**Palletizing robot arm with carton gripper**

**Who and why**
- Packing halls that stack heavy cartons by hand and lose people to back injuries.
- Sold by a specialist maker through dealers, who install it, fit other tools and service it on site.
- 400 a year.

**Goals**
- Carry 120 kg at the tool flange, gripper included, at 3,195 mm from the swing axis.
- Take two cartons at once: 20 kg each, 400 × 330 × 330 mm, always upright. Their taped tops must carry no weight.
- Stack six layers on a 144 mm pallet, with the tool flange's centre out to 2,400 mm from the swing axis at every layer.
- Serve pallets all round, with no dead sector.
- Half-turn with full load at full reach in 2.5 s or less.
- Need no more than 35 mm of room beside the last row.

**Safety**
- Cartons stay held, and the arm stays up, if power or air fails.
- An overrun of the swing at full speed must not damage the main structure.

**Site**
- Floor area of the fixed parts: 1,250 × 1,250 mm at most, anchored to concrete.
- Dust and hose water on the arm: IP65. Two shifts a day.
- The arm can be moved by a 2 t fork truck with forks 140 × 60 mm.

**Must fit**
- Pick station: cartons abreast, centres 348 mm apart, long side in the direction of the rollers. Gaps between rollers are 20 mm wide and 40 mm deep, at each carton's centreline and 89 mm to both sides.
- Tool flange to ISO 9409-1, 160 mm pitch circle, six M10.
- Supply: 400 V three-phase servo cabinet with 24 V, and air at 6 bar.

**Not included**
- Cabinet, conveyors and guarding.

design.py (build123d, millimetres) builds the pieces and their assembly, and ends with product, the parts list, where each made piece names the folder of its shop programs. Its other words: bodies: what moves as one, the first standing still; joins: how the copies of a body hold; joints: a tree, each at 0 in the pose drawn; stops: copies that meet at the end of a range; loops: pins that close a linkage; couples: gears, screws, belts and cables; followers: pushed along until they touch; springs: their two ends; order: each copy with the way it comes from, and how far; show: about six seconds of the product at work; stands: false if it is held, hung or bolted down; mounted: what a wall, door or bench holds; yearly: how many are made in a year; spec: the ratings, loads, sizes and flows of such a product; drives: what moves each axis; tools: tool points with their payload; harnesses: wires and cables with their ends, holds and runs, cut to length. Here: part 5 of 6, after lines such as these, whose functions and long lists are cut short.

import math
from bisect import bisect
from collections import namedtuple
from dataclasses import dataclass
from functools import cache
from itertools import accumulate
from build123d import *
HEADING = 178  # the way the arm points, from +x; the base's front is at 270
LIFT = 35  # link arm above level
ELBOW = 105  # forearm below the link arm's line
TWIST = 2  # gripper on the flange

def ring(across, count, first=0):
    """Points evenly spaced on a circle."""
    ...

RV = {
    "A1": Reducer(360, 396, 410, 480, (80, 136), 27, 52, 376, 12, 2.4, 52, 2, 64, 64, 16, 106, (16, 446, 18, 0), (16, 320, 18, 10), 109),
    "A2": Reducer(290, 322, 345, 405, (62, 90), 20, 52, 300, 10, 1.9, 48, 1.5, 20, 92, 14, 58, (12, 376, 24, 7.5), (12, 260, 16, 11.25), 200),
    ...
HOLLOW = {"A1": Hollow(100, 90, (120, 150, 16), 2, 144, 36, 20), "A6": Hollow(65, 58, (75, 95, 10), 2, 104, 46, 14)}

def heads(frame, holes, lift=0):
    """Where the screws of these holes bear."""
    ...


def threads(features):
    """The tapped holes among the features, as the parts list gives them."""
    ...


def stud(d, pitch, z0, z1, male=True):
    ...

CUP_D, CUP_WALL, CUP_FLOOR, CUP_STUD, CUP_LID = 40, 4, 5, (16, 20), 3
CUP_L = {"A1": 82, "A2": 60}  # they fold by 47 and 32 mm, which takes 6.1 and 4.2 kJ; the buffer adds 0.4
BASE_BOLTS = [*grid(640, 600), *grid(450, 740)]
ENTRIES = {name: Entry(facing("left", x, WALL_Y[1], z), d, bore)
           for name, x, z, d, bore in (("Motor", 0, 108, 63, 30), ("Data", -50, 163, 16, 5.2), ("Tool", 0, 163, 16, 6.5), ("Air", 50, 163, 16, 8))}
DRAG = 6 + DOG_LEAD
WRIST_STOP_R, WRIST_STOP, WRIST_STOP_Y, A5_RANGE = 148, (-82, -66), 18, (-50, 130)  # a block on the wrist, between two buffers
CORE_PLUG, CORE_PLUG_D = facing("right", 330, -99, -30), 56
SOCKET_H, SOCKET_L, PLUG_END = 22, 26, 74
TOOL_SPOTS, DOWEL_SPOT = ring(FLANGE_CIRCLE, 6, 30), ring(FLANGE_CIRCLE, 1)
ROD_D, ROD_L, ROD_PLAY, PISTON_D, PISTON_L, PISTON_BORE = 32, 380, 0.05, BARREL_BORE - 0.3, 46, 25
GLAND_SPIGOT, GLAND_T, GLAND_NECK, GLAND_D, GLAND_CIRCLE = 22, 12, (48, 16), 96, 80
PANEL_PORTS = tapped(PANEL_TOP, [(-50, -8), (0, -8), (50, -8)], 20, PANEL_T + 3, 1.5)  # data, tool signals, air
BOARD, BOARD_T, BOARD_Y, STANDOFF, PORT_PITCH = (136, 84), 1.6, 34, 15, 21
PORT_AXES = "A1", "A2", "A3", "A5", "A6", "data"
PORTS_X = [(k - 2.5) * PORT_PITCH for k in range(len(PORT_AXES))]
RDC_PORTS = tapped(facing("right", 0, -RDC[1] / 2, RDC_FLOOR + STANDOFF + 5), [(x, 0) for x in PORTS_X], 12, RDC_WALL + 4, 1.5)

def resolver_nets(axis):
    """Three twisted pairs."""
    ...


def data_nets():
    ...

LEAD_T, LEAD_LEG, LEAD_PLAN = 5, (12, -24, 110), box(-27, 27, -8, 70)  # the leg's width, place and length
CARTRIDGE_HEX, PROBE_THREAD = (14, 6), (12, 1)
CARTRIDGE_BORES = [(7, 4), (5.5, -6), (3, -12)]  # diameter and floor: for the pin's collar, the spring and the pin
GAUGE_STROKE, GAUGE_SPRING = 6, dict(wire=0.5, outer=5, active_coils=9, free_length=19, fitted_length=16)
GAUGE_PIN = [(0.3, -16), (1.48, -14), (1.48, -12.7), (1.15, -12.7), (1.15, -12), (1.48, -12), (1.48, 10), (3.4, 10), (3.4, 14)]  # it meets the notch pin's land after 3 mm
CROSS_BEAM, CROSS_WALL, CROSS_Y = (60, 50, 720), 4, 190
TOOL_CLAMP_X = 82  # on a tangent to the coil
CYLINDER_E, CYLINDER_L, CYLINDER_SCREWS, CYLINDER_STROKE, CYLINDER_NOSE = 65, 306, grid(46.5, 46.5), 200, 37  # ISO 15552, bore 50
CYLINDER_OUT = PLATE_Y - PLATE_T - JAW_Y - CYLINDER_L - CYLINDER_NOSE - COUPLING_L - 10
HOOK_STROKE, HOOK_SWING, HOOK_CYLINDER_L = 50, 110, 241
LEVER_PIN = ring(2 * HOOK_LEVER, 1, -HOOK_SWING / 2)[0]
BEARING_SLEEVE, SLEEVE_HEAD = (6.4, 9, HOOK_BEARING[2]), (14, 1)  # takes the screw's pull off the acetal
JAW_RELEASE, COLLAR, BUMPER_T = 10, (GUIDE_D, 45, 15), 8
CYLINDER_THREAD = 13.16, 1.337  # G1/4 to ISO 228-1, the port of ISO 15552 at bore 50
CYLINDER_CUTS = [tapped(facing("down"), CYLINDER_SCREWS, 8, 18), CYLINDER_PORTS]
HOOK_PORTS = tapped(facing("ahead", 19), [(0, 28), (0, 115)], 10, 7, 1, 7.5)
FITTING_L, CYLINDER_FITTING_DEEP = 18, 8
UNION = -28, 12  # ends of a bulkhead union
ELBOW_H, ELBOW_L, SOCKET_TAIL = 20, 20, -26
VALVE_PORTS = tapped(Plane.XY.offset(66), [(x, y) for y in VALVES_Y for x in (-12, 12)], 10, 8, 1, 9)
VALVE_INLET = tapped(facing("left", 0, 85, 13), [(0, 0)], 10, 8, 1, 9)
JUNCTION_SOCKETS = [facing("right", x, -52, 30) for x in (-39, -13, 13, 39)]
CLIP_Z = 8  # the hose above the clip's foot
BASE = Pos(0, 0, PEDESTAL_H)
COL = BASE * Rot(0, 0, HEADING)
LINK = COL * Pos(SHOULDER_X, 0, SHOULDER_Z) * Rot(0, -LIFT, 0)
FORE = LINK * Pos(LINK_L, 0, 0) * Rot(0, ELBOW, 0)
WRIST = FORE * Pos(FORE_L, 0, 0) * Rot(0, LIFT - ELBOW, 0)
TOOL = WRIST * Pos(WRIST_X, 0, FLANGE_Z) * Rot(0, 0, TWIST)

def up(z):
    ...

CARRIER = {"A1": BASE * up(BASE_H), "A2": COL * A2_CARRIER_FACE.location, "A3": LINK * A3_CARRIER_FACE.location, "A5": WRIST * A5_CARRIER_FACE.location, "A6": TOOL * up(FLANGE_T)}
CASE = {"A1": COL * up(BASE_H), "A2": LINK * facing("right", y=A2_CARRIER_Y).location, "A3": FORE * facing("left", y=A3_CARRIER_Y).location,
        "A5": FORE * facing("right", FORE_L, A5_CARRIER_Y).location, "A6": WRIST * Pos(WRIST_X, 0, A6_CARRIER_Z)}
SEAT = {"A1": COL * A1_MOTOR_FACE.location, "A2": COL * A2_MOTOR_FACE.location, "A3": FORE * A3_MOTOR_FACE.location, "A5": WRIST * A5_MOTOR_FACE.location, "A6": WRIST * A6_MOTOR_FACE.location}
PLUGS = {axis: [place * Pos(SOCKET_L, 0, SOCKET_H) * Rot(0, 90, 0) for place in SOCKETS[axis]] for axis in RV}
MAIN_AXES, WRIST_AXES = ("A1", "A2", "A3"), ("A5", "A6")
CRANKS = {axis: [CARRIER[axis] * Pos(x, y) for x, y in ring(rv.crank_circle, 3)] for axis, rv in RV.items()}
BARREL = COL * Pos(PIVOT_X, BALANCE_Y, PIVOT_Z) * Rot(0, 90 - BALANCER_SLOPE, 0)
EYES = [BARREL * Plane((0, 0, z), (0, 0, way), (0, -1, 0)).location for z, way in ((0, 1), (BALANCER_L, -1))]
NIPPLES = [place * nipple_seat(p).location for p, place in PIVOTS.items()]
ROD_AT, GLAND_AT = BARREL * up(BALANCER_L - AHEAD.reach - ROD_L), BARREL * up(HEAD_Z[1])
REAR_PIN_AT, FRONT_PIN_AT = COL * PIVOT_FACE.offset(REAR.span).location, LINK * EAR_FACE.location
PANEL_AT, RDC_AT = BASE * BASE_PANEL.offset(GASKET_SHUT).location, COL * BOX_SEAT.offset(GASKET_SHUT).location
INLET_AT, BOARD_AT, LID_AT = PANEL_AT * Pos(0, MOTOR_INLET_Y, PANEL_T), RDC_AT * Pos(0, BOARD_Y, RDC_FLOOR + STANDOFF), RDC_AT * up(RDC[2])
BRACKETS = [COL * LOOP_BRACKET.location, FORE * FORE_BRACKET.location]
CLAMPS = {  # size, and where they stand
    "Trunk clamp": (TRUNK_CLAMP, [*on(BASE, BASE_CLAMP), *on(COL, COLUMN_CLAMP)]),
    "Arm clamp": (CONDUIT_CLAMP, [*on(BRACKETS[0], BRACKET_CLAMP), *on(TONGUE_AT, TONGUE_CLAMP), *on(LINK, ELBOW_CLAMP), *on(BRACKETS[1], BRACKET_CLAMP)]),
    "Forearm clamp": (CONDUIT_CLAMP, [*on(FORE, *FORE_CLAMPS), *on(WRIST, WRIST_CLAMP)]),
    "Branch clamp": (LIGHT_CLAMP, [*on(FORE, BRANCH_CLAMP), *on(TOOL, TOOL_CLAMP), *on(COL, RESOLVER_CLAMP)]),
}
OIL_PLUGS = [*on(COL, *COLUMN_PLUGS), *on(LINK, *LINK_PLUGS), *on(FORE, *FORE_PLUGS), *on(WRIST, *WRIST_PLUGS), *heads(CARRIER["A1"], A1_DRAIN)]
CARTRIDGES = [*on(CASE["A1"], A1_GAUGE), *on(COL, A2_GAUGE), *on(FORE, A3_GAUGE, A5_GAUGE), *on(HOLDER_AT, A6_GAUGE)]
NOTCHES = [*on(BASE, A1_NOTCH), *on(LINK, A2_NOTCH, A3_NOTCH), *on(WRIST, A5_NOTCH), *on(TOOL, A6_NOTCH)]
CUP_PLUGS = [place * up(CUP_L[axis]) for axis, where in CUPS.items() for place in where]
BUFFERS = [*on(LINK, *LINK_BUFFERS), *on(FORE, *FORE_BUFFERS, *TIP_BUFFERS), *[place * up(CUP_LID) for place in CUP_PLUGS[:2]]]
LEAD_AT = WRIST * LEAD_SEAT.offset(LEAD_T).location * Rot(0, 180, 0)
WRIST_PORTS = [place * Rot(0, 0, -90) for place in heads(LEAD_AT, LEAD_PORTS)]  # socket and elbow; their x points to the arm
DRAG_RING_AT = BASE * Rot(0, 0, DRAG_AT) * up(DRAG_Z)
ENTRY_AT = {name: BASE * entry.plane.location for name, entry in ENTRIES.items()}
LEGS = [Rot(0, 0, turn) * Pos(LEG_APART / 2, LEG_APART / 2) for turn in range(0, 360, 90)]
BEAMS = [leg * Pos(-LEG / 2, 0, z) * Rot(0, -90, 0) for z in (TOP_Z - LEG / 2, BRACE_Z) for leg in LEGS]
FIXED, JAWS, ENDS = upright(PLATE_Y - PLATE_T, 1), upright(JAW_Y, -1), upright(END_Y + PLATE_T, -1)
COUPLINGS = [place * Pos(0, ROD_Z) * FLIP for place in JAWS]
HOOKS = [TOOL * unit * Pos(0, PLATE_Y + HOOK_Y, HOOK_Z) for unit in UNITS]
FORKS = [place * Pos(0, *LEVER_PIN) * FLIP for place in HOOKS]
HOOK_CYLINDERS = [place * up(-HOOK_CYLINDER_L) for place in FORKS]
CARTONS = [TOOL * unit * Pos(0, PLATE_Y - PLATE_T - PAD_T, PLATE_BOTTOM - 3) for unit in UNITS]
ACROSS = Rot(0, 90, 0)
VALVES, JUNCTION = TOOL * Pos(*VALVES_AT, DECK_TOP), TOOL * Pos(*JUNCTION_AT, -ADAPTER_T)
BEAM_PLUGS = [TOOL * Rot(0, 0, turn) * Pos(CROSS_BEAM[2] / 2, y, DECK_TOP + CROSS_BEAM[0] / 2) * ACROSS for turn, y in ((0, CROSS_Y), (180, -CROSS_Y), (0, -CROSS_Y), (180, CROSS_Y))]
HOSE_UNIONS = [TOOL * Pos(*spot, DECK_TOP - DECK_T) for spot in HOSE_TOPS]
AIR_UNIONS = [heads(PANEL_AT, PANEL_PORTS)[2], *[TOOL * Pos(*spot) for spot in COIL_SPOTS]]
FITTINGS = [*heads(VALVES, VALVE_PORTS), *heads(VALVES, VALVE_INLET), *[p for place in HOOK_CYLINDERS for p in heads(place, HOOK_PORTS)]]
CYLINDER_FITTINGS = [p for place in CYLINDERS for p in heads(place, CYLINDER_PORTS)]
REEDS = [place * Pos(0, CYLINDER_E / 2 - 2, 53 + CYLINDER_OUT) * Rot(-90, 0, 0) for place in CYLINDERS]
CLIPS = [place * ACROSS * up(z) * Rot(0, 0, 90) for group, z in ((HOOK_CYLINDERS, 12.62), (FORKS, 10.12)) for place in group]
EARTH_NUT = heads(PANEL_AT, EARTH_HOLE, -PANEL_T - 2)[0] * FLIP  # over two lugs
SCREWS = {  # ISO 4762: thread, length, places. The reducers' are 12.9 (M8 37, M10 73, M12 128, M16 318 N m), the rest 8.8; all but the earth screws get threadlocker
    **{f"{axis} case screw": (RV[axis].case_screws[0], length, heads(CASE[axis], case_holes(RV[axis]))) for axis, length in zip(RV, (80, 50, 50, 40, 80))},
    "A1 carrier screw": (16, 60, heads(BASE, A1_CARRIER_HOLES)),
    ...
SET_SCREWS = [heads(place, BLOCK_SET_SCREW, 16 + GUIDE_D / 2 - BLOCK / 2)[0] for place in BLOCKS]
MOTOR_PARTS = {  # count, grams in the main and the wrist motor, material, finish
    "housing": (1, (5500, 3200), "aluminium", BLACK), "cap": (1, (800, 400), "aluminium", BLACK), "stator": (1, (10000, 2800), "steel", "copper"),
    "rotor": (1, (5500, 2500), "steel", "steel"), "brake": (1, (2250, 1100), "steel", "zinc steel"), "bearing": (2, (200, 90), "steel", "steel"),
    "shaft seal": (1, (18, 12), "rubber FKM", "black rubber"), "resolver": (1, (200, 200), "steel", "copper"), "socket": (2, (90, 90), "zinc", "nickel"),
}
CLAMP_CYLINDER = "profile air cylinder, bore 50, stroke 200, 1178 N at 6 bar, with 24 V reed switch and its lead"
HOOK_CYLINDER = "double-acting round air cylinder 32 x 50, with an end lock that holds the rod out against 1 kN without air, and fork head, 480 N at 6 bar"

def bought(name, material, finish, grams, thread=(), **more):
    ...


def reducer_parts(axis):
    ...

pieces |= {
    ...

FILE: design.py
    "Stop buffer": bought("polyurethane buffer 40 x 22, stud M10", "TPU", "#d9d6c8 plastic", 60, stud(10, 1.5, 0, -14)),
    "Gauge clip": {"bought": "DIN6799 2.3"}, "Gauge cap": bought("protective screw cap M12x1", "PA6", "black plastic", 1, stud(*PROBE_THREAD, -6, 0, False)),
    "Core plug": bought(f"blanking plug for a {CORE_PLUG_D} hole", "rubber NBR", "#8a8780 plastic", 24),
    **{f"{name} grommet": bought(f"membrane grommet IP66 for a {e.d} hole and {'five cables' if e.d > 25 else f'a {e.bore} line'}", "rubber NBR", "black rubber", e.d ** 2 / 100) for name, e in ENTRIES.items()},
    "Motor inlet": bought("heavy-duty bulkhead connector 24 B, 30 poles and a leading earth contact, with flange gasket, 690 V 40 A", "aluminium", "grey paint", 380),
    "Panel socket": bought("M23 panel socket, 12 poles, thread M20 with O-ring", "brass", "nickel", 60, stud(20, 1.5, 0, -12)),
    "Standoff": bought("hexagon standoff M3 x 15, male and female", "brass", "nickel", 3, stud(3, 0.5, 0, -6) + stud(3, 0.5, STANDOFF, STANDOFF - 7, False)),
    "Ball bush": bought("flanged linear ball bush LMF25UU, 25 x 40 x 59, 980 N, 1570 N static", "steel", "steel", 340),
    "Clamp cylinder": bought(CLAMP_CYLINDER, "aluminium", "anodised aluminium", 1435, threads(CYLINDER_CUTS)),
    "Clamp cylinder rod": bought(CLAMP_CYLINDER, "steel", "chrome", 865, stud(16, 1.5, CYLINDER_L + CYLINDER_NOSE, CYLINDER_L + CYLINDER_NOSE + 32)),
    "Hook cylinder": bought(HOOK_CYLINDER, "stainless steel", "aluminium", 340, threads([HOOK_PORTS])), "Hook cylinder rod": bought(HOOK_CYLINDER, "stainless steel", "chrome", 230),
    "Bearing sleeve": bought("headed compression limiter for M6, {} x {} x {}".format(*BEARING_SLEEVE), "steel", "zinc steel", 6),
    "Beam plug": bought("end plug for a {} x {} hollow section".format(*CROSS_BEAM), "LDPE", "black plastic", 14),
    "Clevis foot": bought("clevis foot for a round cylinder, 16 between its cheeks, pin 8", "steel", "zinc steel", 110),
    "Foot pin": bought("grooved clevis pin 8 x 25", "steel", "zinc steel", 14), "Fork pin": bought("grooved clevis pin 10 x 20", "steel", "zinc steel", 18),
    "Reed switch": bought(CLAMP_CYLINDER, "PA6", "black plastic", 2),
    "Valve block": bought("manifold with four bistable 5/2 double-solenoid valves 24 V 2 W, pilot check valves, a meter-out throttle at each port and pressure switch, 8 bar", "aluminium", "#22304a paint", 1750, threads([VALVE_PORTS, VALVE_INLET])),
    "Junction box": bought("junction box IP65 with four M12 sockets, 24 V 4 A", "PC", "#c4c8d0 plastic", 300),
    "Push-in fitting": bought("push-in fitting M10x1, 10 bar", "brass", "nickel", 14, stud(10, 1, 0, -6)),
    "Cylinder fitting": bought("push-in fitting G1/4 with captive seal, 8 mm tube, 10 bar", "brass", "nickel", 19, stud(*CYLINDER_THREAD, 0, -CYLINDER_FITTING_DEEP)),
    "Air union": bought("push-in bulkhead union M20x1.5, 12 and 8 mm tube, 10 bar", "brass", "nickel", 60, stud(20, 1.5, 0, UNION[0])),
    "Hose union": bought("push-in bulkhead union M16x1.5, 8 mm tube, 10 bar", "brass", "nickel", 40, stud(16, 1.5, 0, UNION[0])),
    "Wrist spiral hose": bought("PU spiral air hose 12 x 8, 10 bar", "TPU", "#e0261c plastic", 350, tube=12),
    **dict.fromkeys(("Hook spiral hose", "Hook return hose"), bought("twin PU spiral air hose 8 x 5, 10 bar", "TPU", "#e0261c plastic", 25, tube=8)),
    "Hose clip": bought("self-adhesive clip for 8 mm hose", "PA6", "black plastic", 2), "Lead clip": bought("self-adhesive clip for 4 mm cable", "PA6", "black plastic", 3),
    "Carton": bought("carton of oil cans, 400 x 330 x 330", "card", "#b48a64 paint", 20000, prop=True),
}


# ---------------------------------------------------------------- bodies, joints and drives
def some(piece, first, last=None):
    """Names of copies: the first so many, or first to last."""
    return [f"{piece}-{k}" for k in (range(first, last + 1) if last else range(1, first + 1))]


def each(k, *names):
    return [f"{name}-{k}" for name in names]


def nth(piece, k, count):
    """The kth set of so many copies."""
    return some(piece, (k - 1) * count + 1, k * count)


def every(*names):
    return [copy for name in names for copy in some(name, len(SCREWS[name][2]))]


def point(frame, x=0, y=0, z=0):
    return [round(v, 4) for v in (frame * Pos(x, y, z)).position]


def toward(frame, x=0, y=0, z=0):
    return [round(v, 7) for v in ((frame * Pos(x, y, z)).position - frame.position).normalized()]


def clamped(name, first, last):
    return [*some(name, first, last), *some(f"{name} screw", 2 * first - 1, 2 * last)]


def motor_of(axis):
    return ("Main", MAIN_AXES.index(axis) + 1) if axis in MAIN_AXES else ("Wrist", WRIST_AXES.index(axis) + 1)


def motor_copies(axis, parts=MOTOR_PARTS):
    kind, k = motor_of(axis)
    return [copy for part in parts for copy in nth(f"{kind} motor {part}", k, MOTOR_PARTS[part][0] if part in MOTOR_PARTS else 4)]


def reducer_copies(axis, *parts):
    return [copy for part, (count, _) in reducer_parts(axis).items() if part in parts or not parts for copy in some(f"{axis} reducer {part}", count)]


def hinge(name, parent, child, frame, axis=(0, 0, 1), **more):
    return {"name": name, "type": "hinge", "on": parent, "moves": child, "at": point(frame), "axis": toward(frame, *axis), **more}


def slide(*where, **more):
    return {**hinge(*where, **more), "type": "slide"}


bodies = {
    "base": ["Base-1"],
    "column": [*each(1, "Column", "A1 tube seal", "A1 gear bearing", "Rear pin", "Rear pin washer", "Rear bearing inner ring", "Resolver box", "Resolver board", "Floor gasket", "Lid gasket", "Resolver box lid", "Cable bracket"), *some("Standoff", 4), *some("Cable gland", 6),
               *every("Rear pin screw", "Box screw", "Board screw", "Lid screw"), *some("Bracket screw", 2), *clamped("Trunk clamp", 2, 2), *clamped("Arm clamp", 1, 1), *clamped("Branch clamp", 3, 3),
               *some("Oil plug", 3), *some("Rear spacer", 2), *every("Cheek screw"), *some("A2 crush cup", 2), *some("Cup plug", 3, 4), *some("Contact washer", 4)],
    "drag ring": each(1, "Drag ring", "Stop dog"),
    "link arm": [*each(1, "Link arm", "Front pin", "Front bearing inner ring", "Cable tongue", "Blanking screw"), *some("Front spacer", 2), *every("Keeper screw", "Tongue screw"),
                 *clamped("Arm clamp", 2, 3), *some("Oil plug", 4, 5), *some("Stop buffer", 2)],
    "forearm": ["Forearm-1", "Cable bracket-2", *some("Bracket screw", 3, 4), *clamped("Arm clamp", 4, 4), *clamped("Forearm clamp", 1, 2), *clamped("Branch clamp", 1, 1),
                *some("Oil plug", 6, 9), *some("Stop buffer", 3, 6), "Core plug-1"],
    "wrist": [*each(1, "Wrist housing", "A6 tube seal", "A6 gear bearing", "Gauge holder", "Lead bracket", "Wrist socket", "Wrist elbow"),
              *some("A5 carrier washer", 8), *clamped("Forearm clamp", 3, 3), *some("Oil plug", 10, 11), *every("Holder screw", "Lead bracket screw")],
    "gripper": [*each(1, "Tool flange", "A6 cable tube", "Adapter plate", "Centring ring", "Tool dowel", "Gripper deck", "Valve block", "Junction box", "Wrist spiral hose"), *clamped("Branch clamp", 2, 2),
                *[copy for k in (1, 2) for copy in each(k, "Cross beam", "Hanger bar", "Fixed plate", "End plate", "Grip pad", "Clamp cylinder", "Cylinder pad", "Reed switch",
                                                        "Clevis foot", "Foot pin", "Pin clip", "Hook spiral hose", "Hook return hose")],
                *[copy for k in (1, 2, 3, 4) for copy in each(k, "Rod block", "Guide rod", "Rod set screw", "Hook bearing", "Hose union", "Stop collar", "Collar bumper", "Collar screw")],
                *some("Frame nut", 8), *some("Push-in fitting", 9), *some("Cylinder fitting", 4), *some("Air union", 2, 3),
                *some("Beam sleeve", 8), *some("Beam plug", 4), *some("Bearing sleeve", 8), *some("Hose clip", 8), *some("Lead clip", 2), *some("Cage pillar", 6), "Cage tray-1", *every("Cage screw"),
                *every("Tool screw", "Adapter bolt", "Beam bolt", "Hanger screw", "Block screw", "Guide screw", "Cylinder screw", "Hook bearing screw", "Clevis foot screw", "Valve screw", "Junction box screw")],
    "balancer": [*each(1, "Balancer barrel", "Barrel end", "Balancer head", "Balancer gland", "Gland O-ring", "Rod seal", "Rear eye", "Rear bearing outer ring", "Rear circlip", "Grease nipple",
                       "Pressure gauge", "Gauge seal ring", "Gauge seal lip", "Filling coupling", "Head plug", "Burst disc", "Breather plug"),
                 *[copy for k in (1, 2) for copy in each(k, "Accumulator", "Accumulator seal ring", "Accumulator seal lip")], *every("Gland screw")],
    "balancer rod": [*each(1, "Balancer rod", "Balancer piston", "Piston seal", "Piston O-ring", "Piston nut", "Bellows", "Front eye", "Front bearing outer ring", "Front circlip", "Eye set screw"),
                     "Grease nipple-2"],
}
FRONT, PITCH_DOWN = 270, ELBOW - LIFT
joints = [
    hinge("A1", "base", "column", CARRIER["A1"] * up(60), (0, 0, -1), range=[-185 - FRONT + HEADING, 185 - FRONT + HEADING]),
    hinge("A2", "column", "link arm", LINK * Pos(0, -50), (0, 1, 0), range=[LIFT - 140, LIFT - 5]),
    hinge("A3", "link arm", "forearm", FORE * Pos(0, -100), (0, 1, 0), range=[-ELBOW, 155 - ELBOW]),
    hinge("A5", "forearm", "wrist", WRIST * Pos(0, 50), (0, 1, 0), range=[PITCH_DOWN - turn for turn in A5_RANGE[::-1]]),  # level from 50 above to 130 below
    hinge("A6", "wrist", "gripper", CARRIER["A6"] * up(35), (0, 0, -1), range=[TWIST - 350, TWIST + 350]),
    hinge("drag ring", "base", "drag ring", DRAG_RING_AT * up(6), range=[-DRAG, DRAG]),
    hinge("balancer swing", "column", "balancer", BARREL, (0, 1, 0)),
    slide("balancer stroke", "balancer", "balancer rod", GLAND_AT),
]
loops = [{"between": ["balancer rod", "link arm"], "at": point(EYES[1]), "axis": toward(LINK, y=1)}]
followers = [{"joint": "drag ring", "between": ["Stop dog-1", "A1 reducer case-1"], "pushed": True}]
stops = [{"joint": "drag ring", "at": way * DRAG, "between": ["Stop dog-1", f"Stop buffer-{k}"]} for way, k in ((1, 7), (-1, 8))]
springs = [{"copy": "Bellows-1", "from": ["balancer", point(GLAND_AT, z=GLAND_T)], "to": ["balancer rod", point(ROD_AT, z=ROD_L)]}]
ZEROING = {"A1": ("column", "base"), "A2": ("column", "link arm"), "A3": ("forearm", "link arm"), "A5": ("forearm", "wrist"), "A6": ("wrist", "gripper")}  # the bodies with the cartridge and the notch
for k, ((axis, (holder, other)), place) in enumerate(zip(ZEROING.items(), CARTRIDGES), 1):
    bodies[holder] += each(k, "Zeroing cartridge", "Gauge spring", "Gauge cap")
    bodies[other] += each(k, "Notch pin")
    bodies[f"{axis} gauge pin"] = each(k, "Gauge pin", "Gauge clip")
    joints.append(slide(f"{axis} gauge pin", holder, f"{axis} gauge pin", place * up(-9), (0, 0, -1), range=[0, GAUGE_STROKE]))
    springs.append({"copy": f"Gauge spring-{k}", "from": [holder, point(place, z=CARTRIDGE_BORES[1][1])], "to": [f"{axis} gauge pin", point(place, z=GAUGE_PIN[-2][1])]})
couples, drives = [], []
SIDES = {  # the bodies that carry the reducer's carrier, its case and the motor; the carrier's turn in the case for each degree of the axis; speed
    "A1": ("base", "column", "column", 1, 124), "A2": ("column", "link arm", "column", 1, 115), "A3": ("link arm", "forearm", "forearm", -1, 112),
    "A5": ("wrist", "forearm", "wrist", -1, 225), "A6": ("gripper", "wrist", "wrist", -1, 242),
}
AMPS, EFFICIENCY = {"Main": 18, "Wrist": 7.4}, 0.82  # the r.m.s. current to which the drives limit a cycle; it sets the rated torque
TORQUE = {kind: (1.35 * AMPS[kind], peak) for kind, peak in (("Main", 70), ("Wrist", 26))}
for n, (axis, (carrier, case, stator, way, speed)) in enumerate(SIDES.items(), 1):
    rv, unit, rotor = RV[axis], f"{axis} reducer", motor_copies(axis, ["rotor"])[0]
    bodies[carrier] += reducer_copies(axis, "carrier", "taper bearing", "centre bearing") + every(f"{axis} carrier screw") + [f"{axis} carrier O-ring-1"]
    bodies[case] += reducer_copies(axis, "case", "pins", "main bearing", "lip seal") + every(f"{axis} case screw") + [f"{axis} case O-ring-1"]
    bodies[stator] += [copy for copy in motor_copies(axis, [*MOTOR_PARTS, "screw"]) if copy != rotor] + nth("Motor plug", n, 2) + ["{} motor O-ring-{}".format(*motor_of(axis))]
    bodies[f"{axis} rotor"] = [rotor, *each(1, f"{axis} pinion", f"{axis} pinion screw")]
    for k in (1, 2, 3):
        bodies[f"{axis} crank {k}"] = each(k, f"{unit} crank", f"{unit} spur gear")
        joints.append(hinge(f"{axis} crank {k}", carrier, f"{axis} crank {k}", CRANKS[axis][k - 1] * up(rv.disc_z[1])))
    for k, side in ((1, 1), (2, -1)):  # a disc rides on all three cranks and rolls in the pins; it is hinged on one, and coupled to the side that turns
        bodies[f"{axis} disc {k}"] = [f"{unit} disc-{k}", *nth(f"{unit} needle bearing", k, 3)]
        joints.append(hinge(f"{axis} disc {k}", f"{axis} crank 1", f"{axis} disc {k}", CRANKS[axis][0] * Pos(0, side * rv.throw, rv.disc_z[k - 1] + rv.disc / 2)))
        couples.append({"follows": f"{axis} disc {k}", "drive": axis, "ratio": way * rv.pins, "between": [f"{unit} disc-{k}", f"{unit} {'pins' if axis in MAIN_AXES else 'carrier'}-1"], "unit": True})
    couples += [{"follows": f"{axis} crank {k}", "drive": f"{axis} disc 1", "ratio": -1, "between": each(k, f"{unit} crank", f"{unit} needle bearing"), "unit": True} for k in (1, 2, 3)]
    joints.append({**hinge(f"{axis} rotor", stator, f"{axis} rotor", SEAT[axis] * up(80)), "axis": toward(CARRIER[axis], z=1)})
    ratio = rv.ratio - (stator == carrier)
    if hollow := HOLLOW.get(axis):
        bodies[f"{axis} centre gear"] = [f"{unit} centre gear-1"]
        joints.append(hinge(f"{axis} centre gear", carrier, f"{axis} centre gear", CARRIER[axis] * up(rv.height - 5)))
        couples += [{"follows": f"{axis} centre gear", "drive": f"{axis} crank 1", "ratio": -rv.planet / rv.sun, "between": each(1, f"{unit} centre gear", f"{unit} spur gear"), "unit": True},
                    {"follows": f"{axis} rotor", "drive": f"{axis} centre gear", "ratio": -hollow.wheel / hollow.pinion * ratio / (ratio - 1), "between": each(1, f"{axis} pinion", f"{unit} centre gear")}]
        ratio *= hollow.wheel / hollow.pinion
    else:
        couples.append({"follows": f"{axis} rotor", "drive": f"{axis} crank 1", "ratio": -ratio / rv.pins, "between": each(1, f"{axis} pinion", f"{unit} spur gear")})
    rated, peak = (round(torque * ratio * EFFICIENCY, -1) for torque in TORQUE[motor_of(axis)[0]])
    drives.append({"joint": axis, "by": motor_copies(axis, ["stator", "rotor"]), "rated": rated, "peak": peak, "speed": speed, "brake": True})
for k in (1, 2):
    bodies[f"jaw {k}"] = [*each(k, "Jaw plate", "Clamp cylinder rod", "Jaw nut", "Coupling flange", "Coupling socket"), f"Grip pad-{k + 2}", *nth("Coupling screw", k, 4), *nth("Bush housing", k, 2),
                          *nth("Ball bush", k, 2), *nth("Ball bush", k + 2, 2), *nth("Bush screw", k, 8), *nth("Housing screw", k, 8)]
    bodies[f"carton {k}"] = [f"Carton-{k}"]
    bodies[f"hook {k}"] = each(k, "Hook", "Hook shaft", "Hook lever")
    bodies[f"hook cylinder {k}"] = [f"Hook cylinder-{k}", *some("Push-in fitting", 8 + 2 * k, 9 + 2 * k)]
    bodies[f"hook rod {k}"] = [*each(k, "Hook cylinder rod", "Fork pin"), f"Pin clip-{k + 2}"]
    joints += [slide(f"carton {k}", "gripper", f"carton {k}", CARTONS[k - 1], (3 - 2 * k, 0, 0), range=[0, 360], loose=True),
               slide(f"jaw {k}", "gripper", f"jaw {k}", COUPLINGS[k - 1], (0, 0, -1), range=[-CYLINDER_OUT, JAW_RELEASE]),
               hinge(f"hook {k}", "gripper", f"hook {k}", HOOKS[k - 1], (1, 0, 0), range=[0, HOOK_SWING]),
               hinge(f"hook cylinder {k}", "gripper", f"hook cylinder {k}", HOOK_CYLINDERS[k - 1], (1, 0, 0)),
               slide(f"hook rod {k}", f"hook cylinder {k}", f"hook rod {k}", HOOK_CYLINDERS[k - 1] * up(120))]
    stops.append({"joint": f"jaw {k}", "at": JAW_RELEASE, "between": [f"Ball bush-{2 * k}", f"Collar bumper-{2 * k - 1}"]})
    loops.append({"between": [f"hook rod {k}", f"hook {k}"], "at": point(FORKS[k - 1]), "axis": toward(TOOL, x=1)})
    drives += [{"joint": f"jaw {k}", "by": each(k, "Clamp cylinder", "Clamp cylinder rod"), "rated": 990, "peak": 1178, "speed": 300},
               {"joint": f"hook {k}", "by": each(k, "Hook cylinder", "Hook cylinder rod"), "rated": 6, "peak": 7.5, "speed": 220}]

CUP_COPIES = [copy for axis in CUP_L for copy in some(f"{axis} crush cup", 2)]
joins = [
    *[[f"Pedestal leg-{k}", f"Pedestal foot-{k}", "weld"] for k in (1, 2, 3, 4)],  # MAG fillet welds throughout
    *[[f"Pedestal beam-{k + 1}", f"Pedestal leg-{(k + end) % 4 + 1}", "weld"] for k in range(8) for end in (0, 1)],
    *[[f"Pedestal top-{top}", f"Pedestal leg-{leg}", "weld"] for top, leg in ((1, 1), (2, 2), (2, 3), (1, 4))],
    *[[f"Pedestal top-{top}", f"Pedestal beam-{beam}", "weld"] for top, beams in ((1, (1, 3, 4)), (2, (1, 2, 3))) for beam in beams],
    ["Barrel end-1", "Balancer barrel-1", "weld"], ["Balancer head-1", "Balancer barrel-1", "weld"], ["Rear eye-1", "Barrel end-1", "weld"],  # in one jig, which sets the head square to the eye
    ["Bellows-1", "Balancer rod-1", "press"],  # its other cuff grips the gland, on another body
    ["Stop dog-1", "Drag ring-1", "weld"], ["Core plug-1", "Forearm-1", "press"], *[[f"{name} grommet-1", "Base-1", "press"] for name in ENTRIES],
    *[[f"Notch pin-{k}", f"{piece}-1", "press"] for k, piece in enumerate(("Base", "Link arm", "Link arm", "Wrist housing", "Tool flange"), 1)],
    *[[f"{axis} {part}-1", casting, "press"] for axis, casting in (("A1", "Column-1"), ("A6", "Wrist housing-1")) for part in ("tube seal", "gear bearing")], ["Tool dowel-1", "Adapter plate-1", "press"],
    *[[f"Cup plug-{k}", cup, "press"] for k, cup in enumerate(CUP_COPIES, 1)], *[[*each(k, "Stop collar", "Guide rod"), "clamp"] for k in (1, 2, 3, 4)],
    *[[f"{end} bearing outer ring-1", f"{end} eye-1", "press"] for end in ("Rear", "Front")], ["Base dowel-1", "Pedestal top-1", "press"], ["Diamond pin-1", "Pedestal top-2", "press"],
    *[["Wrist spiral hose-1", f"Air union-{k}", "press"] for k in (2, 3)],  # all spiral hoses are held by the unions' push-in collets
    *[[f"{a}-{k}", f"{b}-{k}", how] for k in (1, 2) for a, b, how in (
        ("Hook", "Hook shaft", "weld"), ("Hook lever", "Hook shaft", "weld"), ("Grip pad", "Fixed plate", "glue"), ("Hook spiral hose", "Hose union", "press"))],
    *[[f"Grip pad-{k + 2}", f"Jaw plate-{k}", "glue"] for k in (1, 2)], *[[f"Hook return hose-{k}", f"Hose union-{k + 2}", "press"] for k in (1, 2)],
    *[[plug, f"Cross beam-{k}", "press"] for k in (1, 2) for plug in nth("Beam plug", k, 2)],
    *[[clip, "Gripper deck-1", "glue"] for clip in some("Hose clip", 6)], *[[clip, "Cage tray-1", "glue"] for clip in some("Hose clip", 7, 8)], *[[clip, "Adapter plate-1", "glue"] for clip in some("Lead clip", 2)],
]


# ---------------------------------------------------------------- order of assembly
def put(what, frame=None, way=(0, 0, 1), travel=60):
    step = {"put": [what] if isinstance(what, str) else what}
    return step if frame is None else {**step, "from": toward(frame, *way), "travel": travel}


def shift(frame, x=0, y=0, z=0):
    """One straight move of a path."""
    return [round(a - b, 3) for a, b in zip(point(frame, x, y, z), point(frame))]


def fasten(name, k=None, count=None):
    """Drives these screws, or their kth set."""
    _, length, where = SCREWS[name]
    return put(nth(name, k, count) if k else every(name), where[(k - 1) * count if k else 0], travel=length + 2)


def singly(name, where, numbers, travel=25):
    return [put(f"{name}-{k}", where[k - 1], travel=travel) for k in numbers]


def group(name, *steps):
    return {"group": name, "steps": list(steps)}


def fit_motor(axis):
    kind, k = motor_of(axis)
    return [group(f"{axis} motor", put(motor_copies(axis)), put(f"{kind} motor O-ring-{k}", SEAT[axis], DOWN), put(f"{axis} pinion-1", SEAT[axis], DOWN), fasten(f"{axis} pinion screw")),
            put(f"@{axis} motor", SEAT[axis], travel=350), fasten(f"{kind} motor screw", k, 4)]


def fit_reducer(axis, travel=60):
    """Lays the O-rings in, and screws the case to its link."""
    return [group(f"{axis} reducer", put(reducer_copies(axis)), put(f"{axis} case O-ring-1", CASE[axis]), put(f"{axis} carrier O-ring-1", CASE[axis], DOWN)),
            put(f"@{axis} reducer", CASE[axis], DOWN, travel), fasten(f"{axis} case screw")]


def set_clamps(name, *numbers):
    """The clamps stand open for the harness."""
    return singly(name, CLAMPS[name][1], numbers, 40)


def shut_clamps(name, *numbers):
    return [fasten(f"{name} screw", k, 2) for k in numbers]


def fit_cartridge(k):
    place = CARTRIDGES[k - 1]
    return [group(f"cartridge {k}", put(f"Zeroing cartridge-{k}"), put(f"Gauge spring-{k}", place), put(f"Gauge pin-{k}", place), put(f"Gauge clip-{k}", place, (-1, 0, 0), 10)),
            put(f"@cartridge {k}", place, travel=36), put(f"Gauge cap-{k}", place, travel=12)]


def fit_cup(k):
    place = CUP_PLUGS[k - 1]
    return [group(f"cup {k}", put(CUP_COPIES[k - 1]), put(f"Cup plug-{k}", place)), put(f"@cup {k}", place, travel=CUP_STUD[1] + 2)]


def fit_bearing(end, k):
    """Into an eye of the counterbalance; grease holds the spacers until the pin is in."""
    place = EYES[k - 1]
    return [put(each(1, f"{end} bearing outer ring", f"{end} bearing inner ring"), place), put(f"{end} circlip-1", place), *singly("Grease nipple", NIPPLES, [k]),
            put(f"{end} spacer-1", place), put(f"{end} spacer-2", place, DOWN)]


def clamp_unit(k):
    plate, jaw, hook = FIXED[k - 1], JAWS[k - 1], HOOKS[k - 1]
    return [
        group(f"jaw {k}", put(f"Jaw plate-{k}"), put(f"Grip pad-{k + 2}", jaw, DOWN), put(nth("Ball bush", k + 2, 2), jaw, DOWN), put(nth("Bush housing", k, 2), jaw),
              fasten("Housing screw", k, 8), put(nth("Ball bush", k, 2), jaw), fasten("Bush screw", k, 8)),
        group(f"hook {k}", put(f"Hook shaft-{k}"), put(f"Hook lever-{k}", hook, (0, *LEVER_PIN)), put(f"Hook-{k}", hook, RIGHT)),
        group(f"clamp {k}", put(f"Fixed plate-{k}"), put(f"Grip pad-{k}", plate, DOWN), put(nth("Rod block", k, 2), plate, DOWN), fasten("Block screw", k, 8),
              put(each(k, "Clamp cylinder", "Clamp cylinder rod", "Reed switch"), plate, DOWN), put(f"Cylinder pad-{k}", plate), fasten("Cylinder screw", k, 4),
              *singly("Cylinder fitting", CYLINDER_FITTINGS, (2 * k - 1, 2 * k)), put(nth("Guide rod", k, 2), plate, DOWN), put(nth("Rod set screw", k, 2), SET_SCREWS[0], travel=20),
              put(f"Jaw nut-{k}", jaw), put(each(k, "Coupling flange", "Coupling socket"), jaw), put(f"@jaw {k}", jaw, travel=500), fasten("Coupling screw", k, 4),
              *[put(each(n, "Stop collar", "Collar bumper"), jaw, travel=230) for n in (2 * k - 1, 2 * k)], fasten("Collar screw", k, 2), put(f"End plate-{k}", jaw), fasten("Guide screw", k, 2),
              group(f"hinge {k}", put(f"@hook {k}"), put(f"Hook bearing-{2 * k - 1}", hook, (1, 0, 0)), put(f"Hook bearing-{2 * k}", hook, (-1, 0, 0))),
              put(f"@hinge {k}", plate, travel=120), put(nth("Bearing sleeve", k, 4), plate), fasten("Hook bearing screw", k, 4), put(f"Clevis foot-{k}", plate), fasten("Clevis foot screw", k, 2),
              put(each(k, "Hook cylinder", "Hook cylinder rod"), plate), put(each(k, "Foot pin", "Fork pin"), hook, (-1, 0, 0), 35),
              put([f"Pin clip-{k}", f"Pin clip-{k + 2}"], CLIPS[0], (-1, 0, 0), 15), *singly("Push-in fitting", FITTINGS, (8 + 2 * k, 9 + 2 * k))),
    ]


DOWN, LEFT, RIGHT = (0, 0, -1), (0, 1, 0), (0, -1, 0)
robot = [  # built on a stand that leaves the base open from below
    group("column", put("Column-1"), put("A1 tube seal-1", COL, DOWN, 90), put("A1 gear bearing-1", COL, DOWN, 80), *fit_reducer("A1", 70), *fit_cup(3), *fit_cup(4)),
    put("Base-1"), *fit_cup(1), *fit_cup(2), *singly("Stop buffer", BUFFERS, (7, 8), 16), *singly("Notch pin", NOTCHES, [1]), put([f"{name} grommet-1" for name in ENTRIES], PANEL_AT, travel=120),
    group("drag ring", put("Drag ring-1"), put("Stop dog-1", BASE)), put("@drag ring", BASE, travel=100),
    put("A1 cable tube-1", BASE, travel=130), put("@column", BASE, travel=230), fasten("A1 carrier screw"), *singly("Oil plug", OIL_PLUGS, [12], 50),
    *fit_motor("A1"),
    group("link arm", put("Link arm-1"), *fit_reducer("A2"), *singly("Stop buffer", BUFFERS, (1, 2)), *singly("Notch pin", NOTCHES, (2, 3)), put("Blanking screw-1", LINK, LEFT, 22)),
    put("@link arm", LINK, RIGHT, 200), fasten("A2 carrier screw"), *fit_motor("A2"),
    group("forearm", put("Forearm-1"), *fit_reducer("A3", 120), *fit_reducer("A5"), *singly("Stop buffer", BUFFERS, (3, 4, 5, 6)), put("Core plug-1", FORE, RIGHT)),
    put("@forearm", FORE, LEFT, 100), fasten("A3 carrier screw"), *fit_motor("A3"),
    group("wrist", put("Wrist housing-1"), put("A6 tube seal-1", WRIST, DOWN), put("A6 gear bearing-1", WRIST, DOWN), *fit_reducer("A6"),
          put("A6 cable tube-1", WRIST, DOWN, 160), put("Tool flange-1", WRIST, DOWN), fasten("A6 carrier screw"),
          *singly("Notch pin", NOTCHES, (4, 5)), put("Gauge holder-1", WRIST, DOWN), fasten("Holder screw")),
    put("@wrist", WRIST, LEFT, 80), put(some("A5 carrier washer", 8), WRIST, LEFT), fasten("A5 carrier screw"), *fit_motor("A5"), *fit_motor("A6"),
    group("gland", put("Balancer gland-1"), put("Gland O-ring-1", BARREL, DOWN), put("Rod seal-1", BARREL, DOWN)),
    group("piston", put("Balancer piston-1"), put("Piston O-ring-1", BARREL), put("Piston seal-1", BARREL, DOWN)),
    group("rod", put("Balancer rod-1"), put("@gland", BARREL, DOWN, 200), put("@piston", BARREL, DOWN, 70), put("Piston nut-1", BARREL, DOWN)),
    group("counterbalance", put("Balancer barrel-1"), put("Barrel end-1", BARREL, DOWN), put("Balancer head-1", BARREL), put("Rear eye-1", BARREL, DOWN), *fit_bearing("Rear", 1),
          put("@rod", BARREL, travel=220), fasten("Gland screw"), put("Bellows-1", BARREL, travel=320),  # pushed back off the flats while the eye is tightened
          put("Front eye-1", BARREL), put("Eye set screw-1", EYES[1], travel=12), *fit_bearing("Front", 2),
          *[put(each(k, "Accumulator seal ring", "Accumulator seal lip"), BARREL, DOWN) for k in (1, 2)],
          put(some("Accumulator", 2), BARREL, DOWN, 30), put(each(1, "Gauge seal ring", "Gauge seal lip"), BARREL, RIGHT), put(each(1, "Pressure gauge", "Filling coupling"), BARREL, RIGHT),
          put("Head plug-1", BARREL, (-1, 0, 0)), put("Burst disc-1", BARREL, (1, 0, 0)), put("Breather plug-1", BARREL, (1, 0, 0), 12)),
    *singly("Oil plug", OIL_PLUGS, range(1, 12)), *[step for k in range(1, 6) for step in fit_cartridge(k)], fasten("Cheek screw"),
    put("Cable bracket-1", BRACKETS[0]), fasten("Bracket screw", 1, 2), put("Cable bracket-2", BRACKETS[1]), fasten("Bracket screw", 2, 2),
    *set_clamps("Trunk clamp", 1, 2), *set_clamps("Arm clamp", 1, 3, 4), *set_clamps("Forearm clamp", 1, 2, 3), *set_clamps("Branch clamp", 1, 3),
    group("resolver box", put("Resolver box-1"), *singly("Cable gland", heads(RDC_AT, RDC_PORTS), range(1, 7)), put(some("Standoff", 4), RDC_AT, travel=80)),
    put("Floor gasket-1", RDC_AT), put("@resolver box", RDC_AT), put(some("Contact washer", 4), RDC_AT, travel=80), fasten("Box screw"), put("Resolver board-1", RDC_AT), fasten("Board screw"),
    group("panel", put("Connector panel-1"), put("Motor inlet-1", PANEL_AT), fasten("Inlet screw"), put([*some("Panel socket", 2), "Air union-1"], PANEL_AT),
          fasten("Earth screw"), put("Earth nut-1", EARTH_NUT)),
    put("Panel gasket-1", PANEL_AT),
    *singly("Motor plug", [place for axis in RV for place in PLUGS[axis]], (1, 2, 7, 8, 9, 10), 12),
    *[{"put": [f"Motor plug-{k}"], "path": [shift(PLUGS["A3"][0], z=20), shift(FORE, z=z)]} for k, z in ((5, 250), (6, -250))],
    {"put": some("Motor plug", 3, 4), "path": [point(Rot(0, 0, HEADING), *move) for move in ((0, -12), (-30, 0), (0, 190))]},

    # The harness is laid. Its panel is shut, the tongue is clamped on the conduit outside the link arm and slid in with it, and the other clamps are shut
    fasten("Base earth screw"), put("@panel", PANEL_AT), fasten("Panel screw"),
    group("tongue", put("Cable tongue-1"), *set_clamps("Arm clamp", 2), *shut_clamps("Arm clamp", 2)),
    {"put": ["@tongue"], "path": [point(Rot(0, 0, HEADING) * Rot(0, -LIFT, 0), *move) for move in ((0, -6), (-300, 0), (0, -150))]}, fasten("Tongue screw"),
    *shut_clamps("Trunk clamp", 1, 2), *shut_clamps("Arm clamp", 1, 3, 4), *shut_clamps("Forearm clamp", 1, 2, 3), *shut_clamps("Branch clamp", 1, 3),
    put("Base floor-1", BASE, DOWN), fasten("Floor screw"), put("Lid gasket-1", RDC_AT), put("Resolver box lid-1", RDC_AT), fasten("Lid screw"),
    put("@counterbalance", LINK, travel=300), put("Rear pin-1", REAR_PIN_AT, travel=130),
    put("Rear pin washer-1", COL, LEFT, 260), put("Rear pin screw-1", COL, LEFT, 300), put("Front pin-1", FRONT_PIN_AT, travel=130), fasten("Keeper screw"),
]
order = [
    group("pedestal", put("Pedestal leg-1"),
          *[step for k in (1, 2, 3) for step in (put([f"Pedestal beam-{k}", f"Pedestal beam-{k + 4}"], BEAMS[k - 1]), put(f"Pedestal leg-{k + 1}", BEAMS[k - 1]))],
          put(["Pedestal beam-4", "Pedestal beam-8"], LEGS[3], LEFT, 200), put(some("Pedestal foot", 4), BASE, DOWN), put(some("Pedestal top", 2), BASE), put(each(1, "Base dowel", "Diamond pin"), BASE)),
    put("@pedestal"),
    group("robot", *robot), put("@robot", BASE), put(some("Base washer", 8), BASE),
    *[{"put": [f"Base bolt-{k}"], "path": [shift(BASE, z=80), shift(BASE, 2 * x)]} for k, (x, _) in enumerate(BASE_BOLTS, 1)],
    *clamp_unit(1), *clamp_unit(2),
    group("gripper", put("Gripper deck-1"), put(some("Cross beam", 2), TOOL), put(some("Beam sleeve", 8), TOOL), put("Adapter plate-1", TOOL),
          fasten("Adapter bolt"), fasten("Beam bolt"), put(some("Frame nut", 8), TOOL, DOWN), *singly("Beam plug", BEAM_PLUGS, range(1, 5)),
          put(each(1, "Centring ring", "Tool dowel"), TOOL), put(some("Lead clip", 2), TOOL, DOWN, 100), put(some("Air union", 2, 3), TOOL), put(some("Hose union", 4), TOOL, DOWN), *set_clamps("Branch clamp", 2),
          put(some("Hanger bar", 2), TOOL, DOWN), put("@clamp 1", TOOL, DOWN), put("@clamp 2", TOOL, DOWN), fasten("Hanger screw"),
          put("Valve block-1", TOOL), fasten("Valve screw"), *singly("Push-in fitting", FITTINGS, range(1, 10)), put("Junction box-1", TOOL), fasten("Junction box screw"),
          put(some("Hose clip", 6), TOOL), put(some("Hook spiral hose", 2) + some("Hook return hose", 2), TOOL, DOWN, 20), put("Wrist spiral hose-1", TOOL)),
    put("@gripper", TOOL, DOWN, 100),
    *[{"put": [f"Tool screw-{k}"], "path": [shift(TOOL, z=-128), shift(TOOL, x / 10), shift(TOOL, z=-480)]} for k, (x, _) in enumerate(TOOL_SPOTS, 1)],
    # The tool lead is let down through the wrist on its bracket and coiled in the open; then its cage is shut round it
    group("lead bracket", put("Lead bracket-1"), put(each(1, "Wrist socket", "Wrist elbow"), WRIST)), put("@lead bracket", WRIST, travel=120), fasten("Lead bracket screw"), *shut_clamps("Branch clamp", 2),
    put(some("Cage pillar", 6), TOOL, DOWN, 100), {"put": ["Cage tray-1"], "path": [shift(TOOL, z=-2), shift(TOOL, y=-330), shift(TOOL, 500)]}, fasten("Cage screw"), put(some("Hose clip", 7, 8), TOOL, DOWN),
    put("Carton-1", TOOL, (1, 0, 0), 360), put("Carton-2", TOOL, (-1, 0, 0), 360),
]

# ---------------------------------------------------------------- wiring
# Supplies, all from the control cabinet (400 V three-phase, 13.5 kVA), whose stop circuit cuts the servo drives and lets the brakes close:
#   servo drives   0 to 400 V: motor inlet, one screened cable to each motor's power plug. A5 and A6 take 7.4 A r.m.s. (20 A peak) by 1.5 mm2. A1, A2 and A3 take, by 4 mm2 in PTFE,
#                  18 A r.m.s. (52 A peak) up to a mean 900 rpm, falling to 14 A at their rated 2800; A3 holds the rated load on 13 A
#   brake outputs  24 V, 1 A each: two cores of the same cables
#   board supply   24 V, 0.5 A, fused on the board: data socket, with RS-485, to the resolver board; its J1 to J5 excite and read the five resolvers
#                  by twisted pairs, each sine and cosine into a difference amplifier of its own
#   screens        all round, at both ends: in the plugs' shells, and in the EMC glands of the resolver box, which is bonded to the column and to the board's chassis net
#   tool supply    24 V, 2 A: tool socket, wrist socket, tool lead, junction box, and from it the valves' coils, the pressure switch and two reed switches.
#                  Each valve is pulsed shut or open (those of the hooks together), so jaws and hooks stay as they are when the supply or a core fails
#   air            6 bar: panel union, wrist elbow, tool lead, spiral hose, valve block with its throttles, cylinders
#   earth          the inlet's leading earth contact to the panel's stud, a strap of its own from the stud to the base, and a core in each motor cable
def end(frame, z, copy, by, way=1, **more):
    return {"on": copy, "by": by, "at": point(frame, z=z), "out": toward(frame, z=way), **more}


def fitting(k):
    return end(FITTINGS[k - 1], FITTING_L, f"Push-in fitting-{k}", "fitting")


def cylinder_fitting(k):
    return end(CYLINDER_FITTINGS[k - 1], FITTING_L, f"Cylinder fitting-{k}", "fitting")


def union(k):
    return end(HOSE_UNIONS[k - 1], -UNION[0], f"Hose union-{k}", "fitting")


def junction_socket(k, by):
    return end(JUNCTION * JUNCTION_SOCKETS[k].location, 0, "Junction box-1", by, keyed=f"labelled X{k + 1}")


def breakout(frame, at, along):
    return {"at": point(frame, *at), "along": toward(frame, *along)}


def via(frame, *spots):
    return [point(frame, *spot) for spot in spots]


POWER_PINS = 1, 2, 6, 3, 4, 5  # U, V, W, earth and the brake in the M23 servo power insert, 5 + PE; 3 is its leading earth contact, joined to the shell
SWITCH_PINS = 1, 4  # a two-wire closing switch in an M12 plug, to IEC 60947-5-2


def cable(mm2, d, start, finish, nets, amps, first=1, colours=("brown", "blue", "white", "green", "yellow", "grey", "pink", "red", "black", "violet", "orange", "blue"), pins=range(1, 13)):
    cores = [[net, str(first + k), str(pins[k]), colours[k], amps[min(k, len(amps) - 1)]] for k, net in enumerate(nets)]
    return {"kind": f"{len(nets)}x{mm2} screened robot cable", "d": d, "from": start, "to": finish, "cores": cores}


def motor_cable(n, axis):
    (mm2, thin, d, amps, sort), first = (4, 1, 12, AMPS["Main"], "PTFE robot") if axis in MAIN_AXES else (1.5, 0.5, 9, AMPS["Wrist"], "robot"), 6 * n + 1
    nets, colours = [f"{axis}_U", f"{axis}_V", f"{axis}_W", "PE", f"{axis}_BRAKE", f"{axis}_BRAKE_0V"], ("brown", "black", "grey", "green-yellow", f"red {thin} mm2", f"blue {thin} mm2")
    return cable(mm2, d, "motors", f"{axis} power", nets, [amps] * 3 + [0, 1], first, colours, POWER_PINS) | {"kind": f"4x{mm2}+2x{thin} screened {sort} cable"}


def air_line(start, finish, colour="blue"):
    return {"kind": f"{colour} PU hose 8x5", "d": 8, "from": start, "to": finish}


def lead(name, a, b, *run, line=air_line("a", "b"), **more):
    """One cable or hose on the gripper."""
    return {"name": name, "after": "@gripper", "ends": {"a": a, "b": b}, "cables": [line], **more,
            "runs": [["a", *[point(TOOL, *step) if isinstance(step, tuple) else step for step in run], "b"]]}


def clips(name, where, *numbers):
    return {f"clip {k}": {"by": f"{name}-{k}", **breakout(where[k - 1], (0, 0, CLIP_Z), (1, 0, 0))} for k in numbers}


def reed_lead(k, *run, **more):
    switch = end(REEDS[k - 1] * Pos(0, 0, 2.5) * Rot(90, 0, 0), 15, f"Reed switch-{k}", "lead")
    return lead(f"Reed lead {k}", switch, junction_socket(k + 1, "M12 4"), *run, line=cable(0.25, 3.8, "a", "b", ["TOOL_24V", f"SHUT_{k}"], [0.02], pins=SWITCH_PINS), **more)


def earth_lug(under, **out):
    return {"on": "Earth screw-1", "by": "ring M8", "at": point(EARTH_NUT, z=-under), "out": toward(BASE, **out), "row": toward(EARTH_NUT, z=1)}


def covered(cover, *run):
    return {"via": list(run), "cover": cover}


CONDUIT = "conduit 32"
# A1's turn winds and unwinds a flat loop on the base's floor, and spreads over the trunk's whole free length; it is clamped with A1 in the middle of its range
A1_LOOP = [(-75, -218, 85), (-185, -125, 38), (-210, 45, 28), (-115, 180, 28), (25, 200, 28), (125, 120, 28), (120, 30, 34), (46, 0, 75)]
A6_COIL = [(*ring(124 + 2 * k, 1, 180 + 60 * k)[0], -46 - 3.4 * k) for k in range(16)]  # in its cage; over A6's range its radius goes from 50 to the pillars
VALVE_NETS = ["TOOL_24V", "TOOL_0V", *[f"{valve}_{way}" for valve in ("CLAMP_1", "CLAMP_2", "HOOKS") for way in ("SHUT", "OPEN")], "PRESSURE"]
TOOL_NETS, TOOL_AMPS = [*VALVE_NETS, "SHUT_1", "SHUT_2"], [0.1, 0.4, 0.2]
PANEL_SOCKETS = heads(PANEL_AT, PANEL_PORTS)
CLAMP_HOLDS = {f"{name.split()[0].lower()} {k}": {"by": f"{name}-{k}", "after": f"{name} screw-{2 * k}", **breakout(place, (0, 0, c.high / 2), (1, 0, 0))}
               for name, (c, where) in CLAMPS.items() for k, place in enumerate(where, 1)}
arm_harness = {
    "name": "Arm", "after": "Motor plug-3",
    "ends": {
        "motors": end(INLET_AT, -12, "Connector panel-1", "heavy-duty 31", -1, drawn="Motor inlet-1", amps=40, fitted_in_place=True),
        **{name: end(PANEL_SOCKETS[k], -12, "Connector panel-1", "M23 12", -1, drawn=f"Panel socket-{k + 1}", keyed=f"insert code {k + 1}", fitted_in_place=True)
           for k, name in enumerate(("data", "tool"))},
        "air": end(AIR_UNIONS[0], UNION[0], "Air union-1", "fitting", -1),
        "earth": earth_lug(2, x=-1),
        **{f"{axis} {use}": end(PLUGS[axis][k], PLUG_END - SOCKET_L, motor_copies(axis, ["socket"])[k], "M23 6", drawn=f"Motor plug-{2 * n + k + 1}", keyed=f"{use} insert, labelled {axis}", fitted_in_place=True)
           for n, axis in enumerate(RV) for k, use in enumerate(("power", "resolver"))},
        **{f"board {axis}": {"board": "Resolver board-1", "ref": f"J{k}", "keyed": "each behind its own gland", "fitted_in_place": True} for k, axis in enumerate(PORT_AXES, 1)},
        "wrist air": end(WRIST_PORTS[1] * up(ELBOW_H) * ACROSS, ELBOW_L, "Wrist elbow-1", "fitting", after="Lead bracket screw-1"),
        "wrist plug": end(WRIST_PORTS[0], 14, "Wrist socket-1", "M12 12", exit=toward(WRIST_PORTS[0], x=1), after="Lead bracket screw-1"),
    },
    "holds": {
        **{name: hold for name, hold in CLAMP_HOLDS.items() if name != "branch 2"}, "inlet": breakout(BASE, (125, 130, 140), (0.4, -1, 0)),
        **{f"{name.lower()} entry": {"by": f"{name} grommet-1", "after": "Panel screw-1", **breakout(place, (0, 0, 0), (0, 0, 1))} for name, place in ENTRY_AT.items()},
        "fork": breakout(COL, (-205, -176, 560), (1, 0, 0)),
        **{f"gland {axis}": {"by": f"Cable gland-{k}", **breakout(place, (0, 0, 12), (0, 0, 1))} for k, (axis, place) in enumerate(zip(PORT_AXES, heads(RDC_AT, RDC_PORTS)), 1)},
        "shoulder": breakout(COL, (-165, -172, 715), (1, 0, 0)), "box": breakout(RDC_AT, (0, -215, 29), (0, 1, 0)),
        "A2": breakout(COL, (130, 82, 665), (1, 0, 0)), "A3": breakout(FORE, (215, 138, 106), (-0.8, 0.35, -0.5)),
        "wrist": breakout(WRIST, (203, 25, -40), (-0.3, 1, 0.2)), "A5": breakout(WRIST, (155, 140, 70), (-0.1, 1, 0.4)),
    },
    "runs": [
        ["motors", 88, "motor entry"], covered("ties", "motor entry", 250, *via(BASE, (15, 245, 110), (75, 195, 125)), "inlet"), ["motors", 135, *via(BASE, (14, 365, 84)), "earth"],
        *[[name, inside, f"{name} entry", outside, *via(BASE, (x + 15, 245, 160), (85 + x / 4, 190, 150)), "inlet"]
          for name, x, inside, outside in (("data", -50, 90, 290), ("tool", 0, 90, 250), ("air", 50, 74, 215))],
        covered("braid", "inlet", 445, *via(BASE, (155, 0, 140), (162, -120, 150), (130, -200, 156)), "trunk 1"),
        covered("braid", "trunk 1", 1815, *via(BASE, *A1_LOOP, (5, 0, 160), (0, 0, 280)),
                *via(COL, (0, 0, 430), (5, -10, 520), (3, -70, 590), (-25, -140, 595), (-80, -171, 566)), "trunk 2", 70, "fork"),
        covered("braid", "fork", 290, *via(COL, (-260, -175, 585), (-278, -174, 640), (-248, -173, 696)), "shoulder"),
        ["shoulder", 149, "A1 power"], ["shoulder", 228, *via(COL, (-105, -165, 700), (-68, -140, 650), (-61, -116, 600)), "A1 resolver"],
        covered("braid", "shoulder", 480, *via(COL, (-60, -172, 705), (-3, -105, 672), (10, -30, 642), (45, 55, 648)), "A2"), ["A2", 144, "A2 power"], ["A2", 130, "A2 resolver"],
        # The resolver cables come round in a loop of radius 43, and join the trunk beyond its clamp, going its way
        covered("braid", "box", 270, *via(COL, (-385, -266, 464), (-340, -258, 468), (-315, -205, 473), (-280, -174, 474)), "branch 3",
                160, *via(COL, (-180, -171, 484), (-162, -173, 517), (-176, -175, 549)), "fork"),
        *[["box", 106 + round(x * x / 150), f"gland {axis}", 107, f"board {axis}"] for axis, x in zip(RV, PORTS_X)],
        ["fork", 320, *via(COL, (-300, -168, 545), (-380, -182, 518), (-430, -186, 500), (-450, -160, 492)), "gland data", 107, "board data"],
        covered("braid", "fork", 420, *via(COL, (-330, -190, 552), (-405, -262, 522), (-370, -340, 488)), "arm 1"),
        covered(CONDUIT, "arm 1", 1070, *via(COL, (-100, -365, 450), (90, -345, 425), (215, -290, 480), (280, -250, 590)), *via(LINK, (100, -236, -10)),
                "arm 2", 964, "arm 3", 600, *via(LINK, (1300, -255, 15), (1420, -315, 10)), *via(FORE, (120, -325, 115)), "arm 4", 448, *via(FORE, (470, -228, 35)), "forearm 1", 242, "forearm 2",
                610, *via(FORE, (1100, -175, -20)), *via(WRIST, (40, -185, -30), (135, -135, -48)), "forearm 3"),
        covered("braid", "arm 4", 380, *via(FORE, (335, -298, 92), (375, -250, 120), (376, -170, 162), (362, -80, 184)), "branch 1", 246, *via(FORE, (346, 38, 180), (292, 98, 150)), "A3"),
        ["A3", 160, "A3 power"], ["A3", 167, "A3 resolver"],
        ["forearm 3", 94, "wrist"], ["wrist", 185, "A6 power"], ["wrist", 128, "A6 resolver"], ["wrist", 175, *via(WRIST, (168, 85, 15)), "A5"], ["A5", 205, "A5 power"], ["A5", 127, "A5 resolver"],
        ["forearm 3", 105, "wrist plug"], ["forearm 3", 93, "wrist air"],
    ],
    "wires": [["PE", "motors.31", "earth.1", "6 mm2 green-yellow"]],  # 31: the leading earth contact
    "cables": [
        *[motor_cable(n, axis) for n, axis in enumerate(RV)],
        *[cable(0.14, 5, f"board {axis}", f"{axis} resolver", resolver_nets(axis), [0.02]) | {"kind": "3x2x0.14 screened twisted pair robot cable"} for axis in RV],
        cable(0.25, 5.2, "data", "board data", data_nets(), [0.3, 0.3, 0.03]) | {"kind": "2x2x0.25 screened twisted pair robot cable"},
        cable(0.14, 6.5, "tool", "wrist plug", TOOL_NETS, TOOL_AMPS), air_line("air", "wrist air"),
    ],
}
tool_lead = {  # the wear part that takes A6's turn; it is changed without opening the arm's harness or taking the gripper off
    "name": "Tool lead", "after": "Lead bracket screw-1",
    "ends": {
        "socket": end(WRIST_PORTS[0], SOCKET_TAIL, "Lead bracket-1", "M12 12", -1, drawn="Wrist socket-1", fitted_in_place=True, after="Wrist socket-1"),
        "elbow": end(WRIST_PORTS[1], UNION[0], "Wrist elbow-1", "fitting", -1, after="Wrist elbow-1"),  # both are made up on the bench, with the bracket in the hand
        "junction": junction_socket(0, "M12 12"), "coil": end(AIR_UNIONS[1], UNION[0], "Air union-2", "fitting", -1),
    },
    "holds": {"leg": {"tie": "Lead bracket-1", **breakout(LEAD_AT, (0, LEAD_LEG[1] + LEAD_T + 7, LEAD_LEG[2] - 12), (0, 0, 1))}, "branch 2": CLAMP_HOLDS["branch 2"]},
    "runs": [
        ["socket", 79, "leg"], ["elbow", 77, "leg"], covered("spiral", "leg", 1400, *via(TOOL, (-8, 0, 20), (-5, 22, -24), *A6_COIL, (TOOL_CLAMP_X, 70, -99)), "branch 2"),
        ["branch 2", 390, *via(TOOL, (60, 205, -112), (-20, 215, -114), (-105, 180, -114), (-142, 120, -92)), "coil"],
        ["branch 2", 470, *via(TOOL, (98, 205, -112), (145, 220, -114), (185, 170, -110), (195, 90, -82), (208, 25, -40), (216, 45, 4)), "junction"],
    ],
    "cables": [cable(0.14, 6.5, "socket", "junction", TOOL_NETS, TOOL_AMPS), air_line("elbow", "coil")],
}
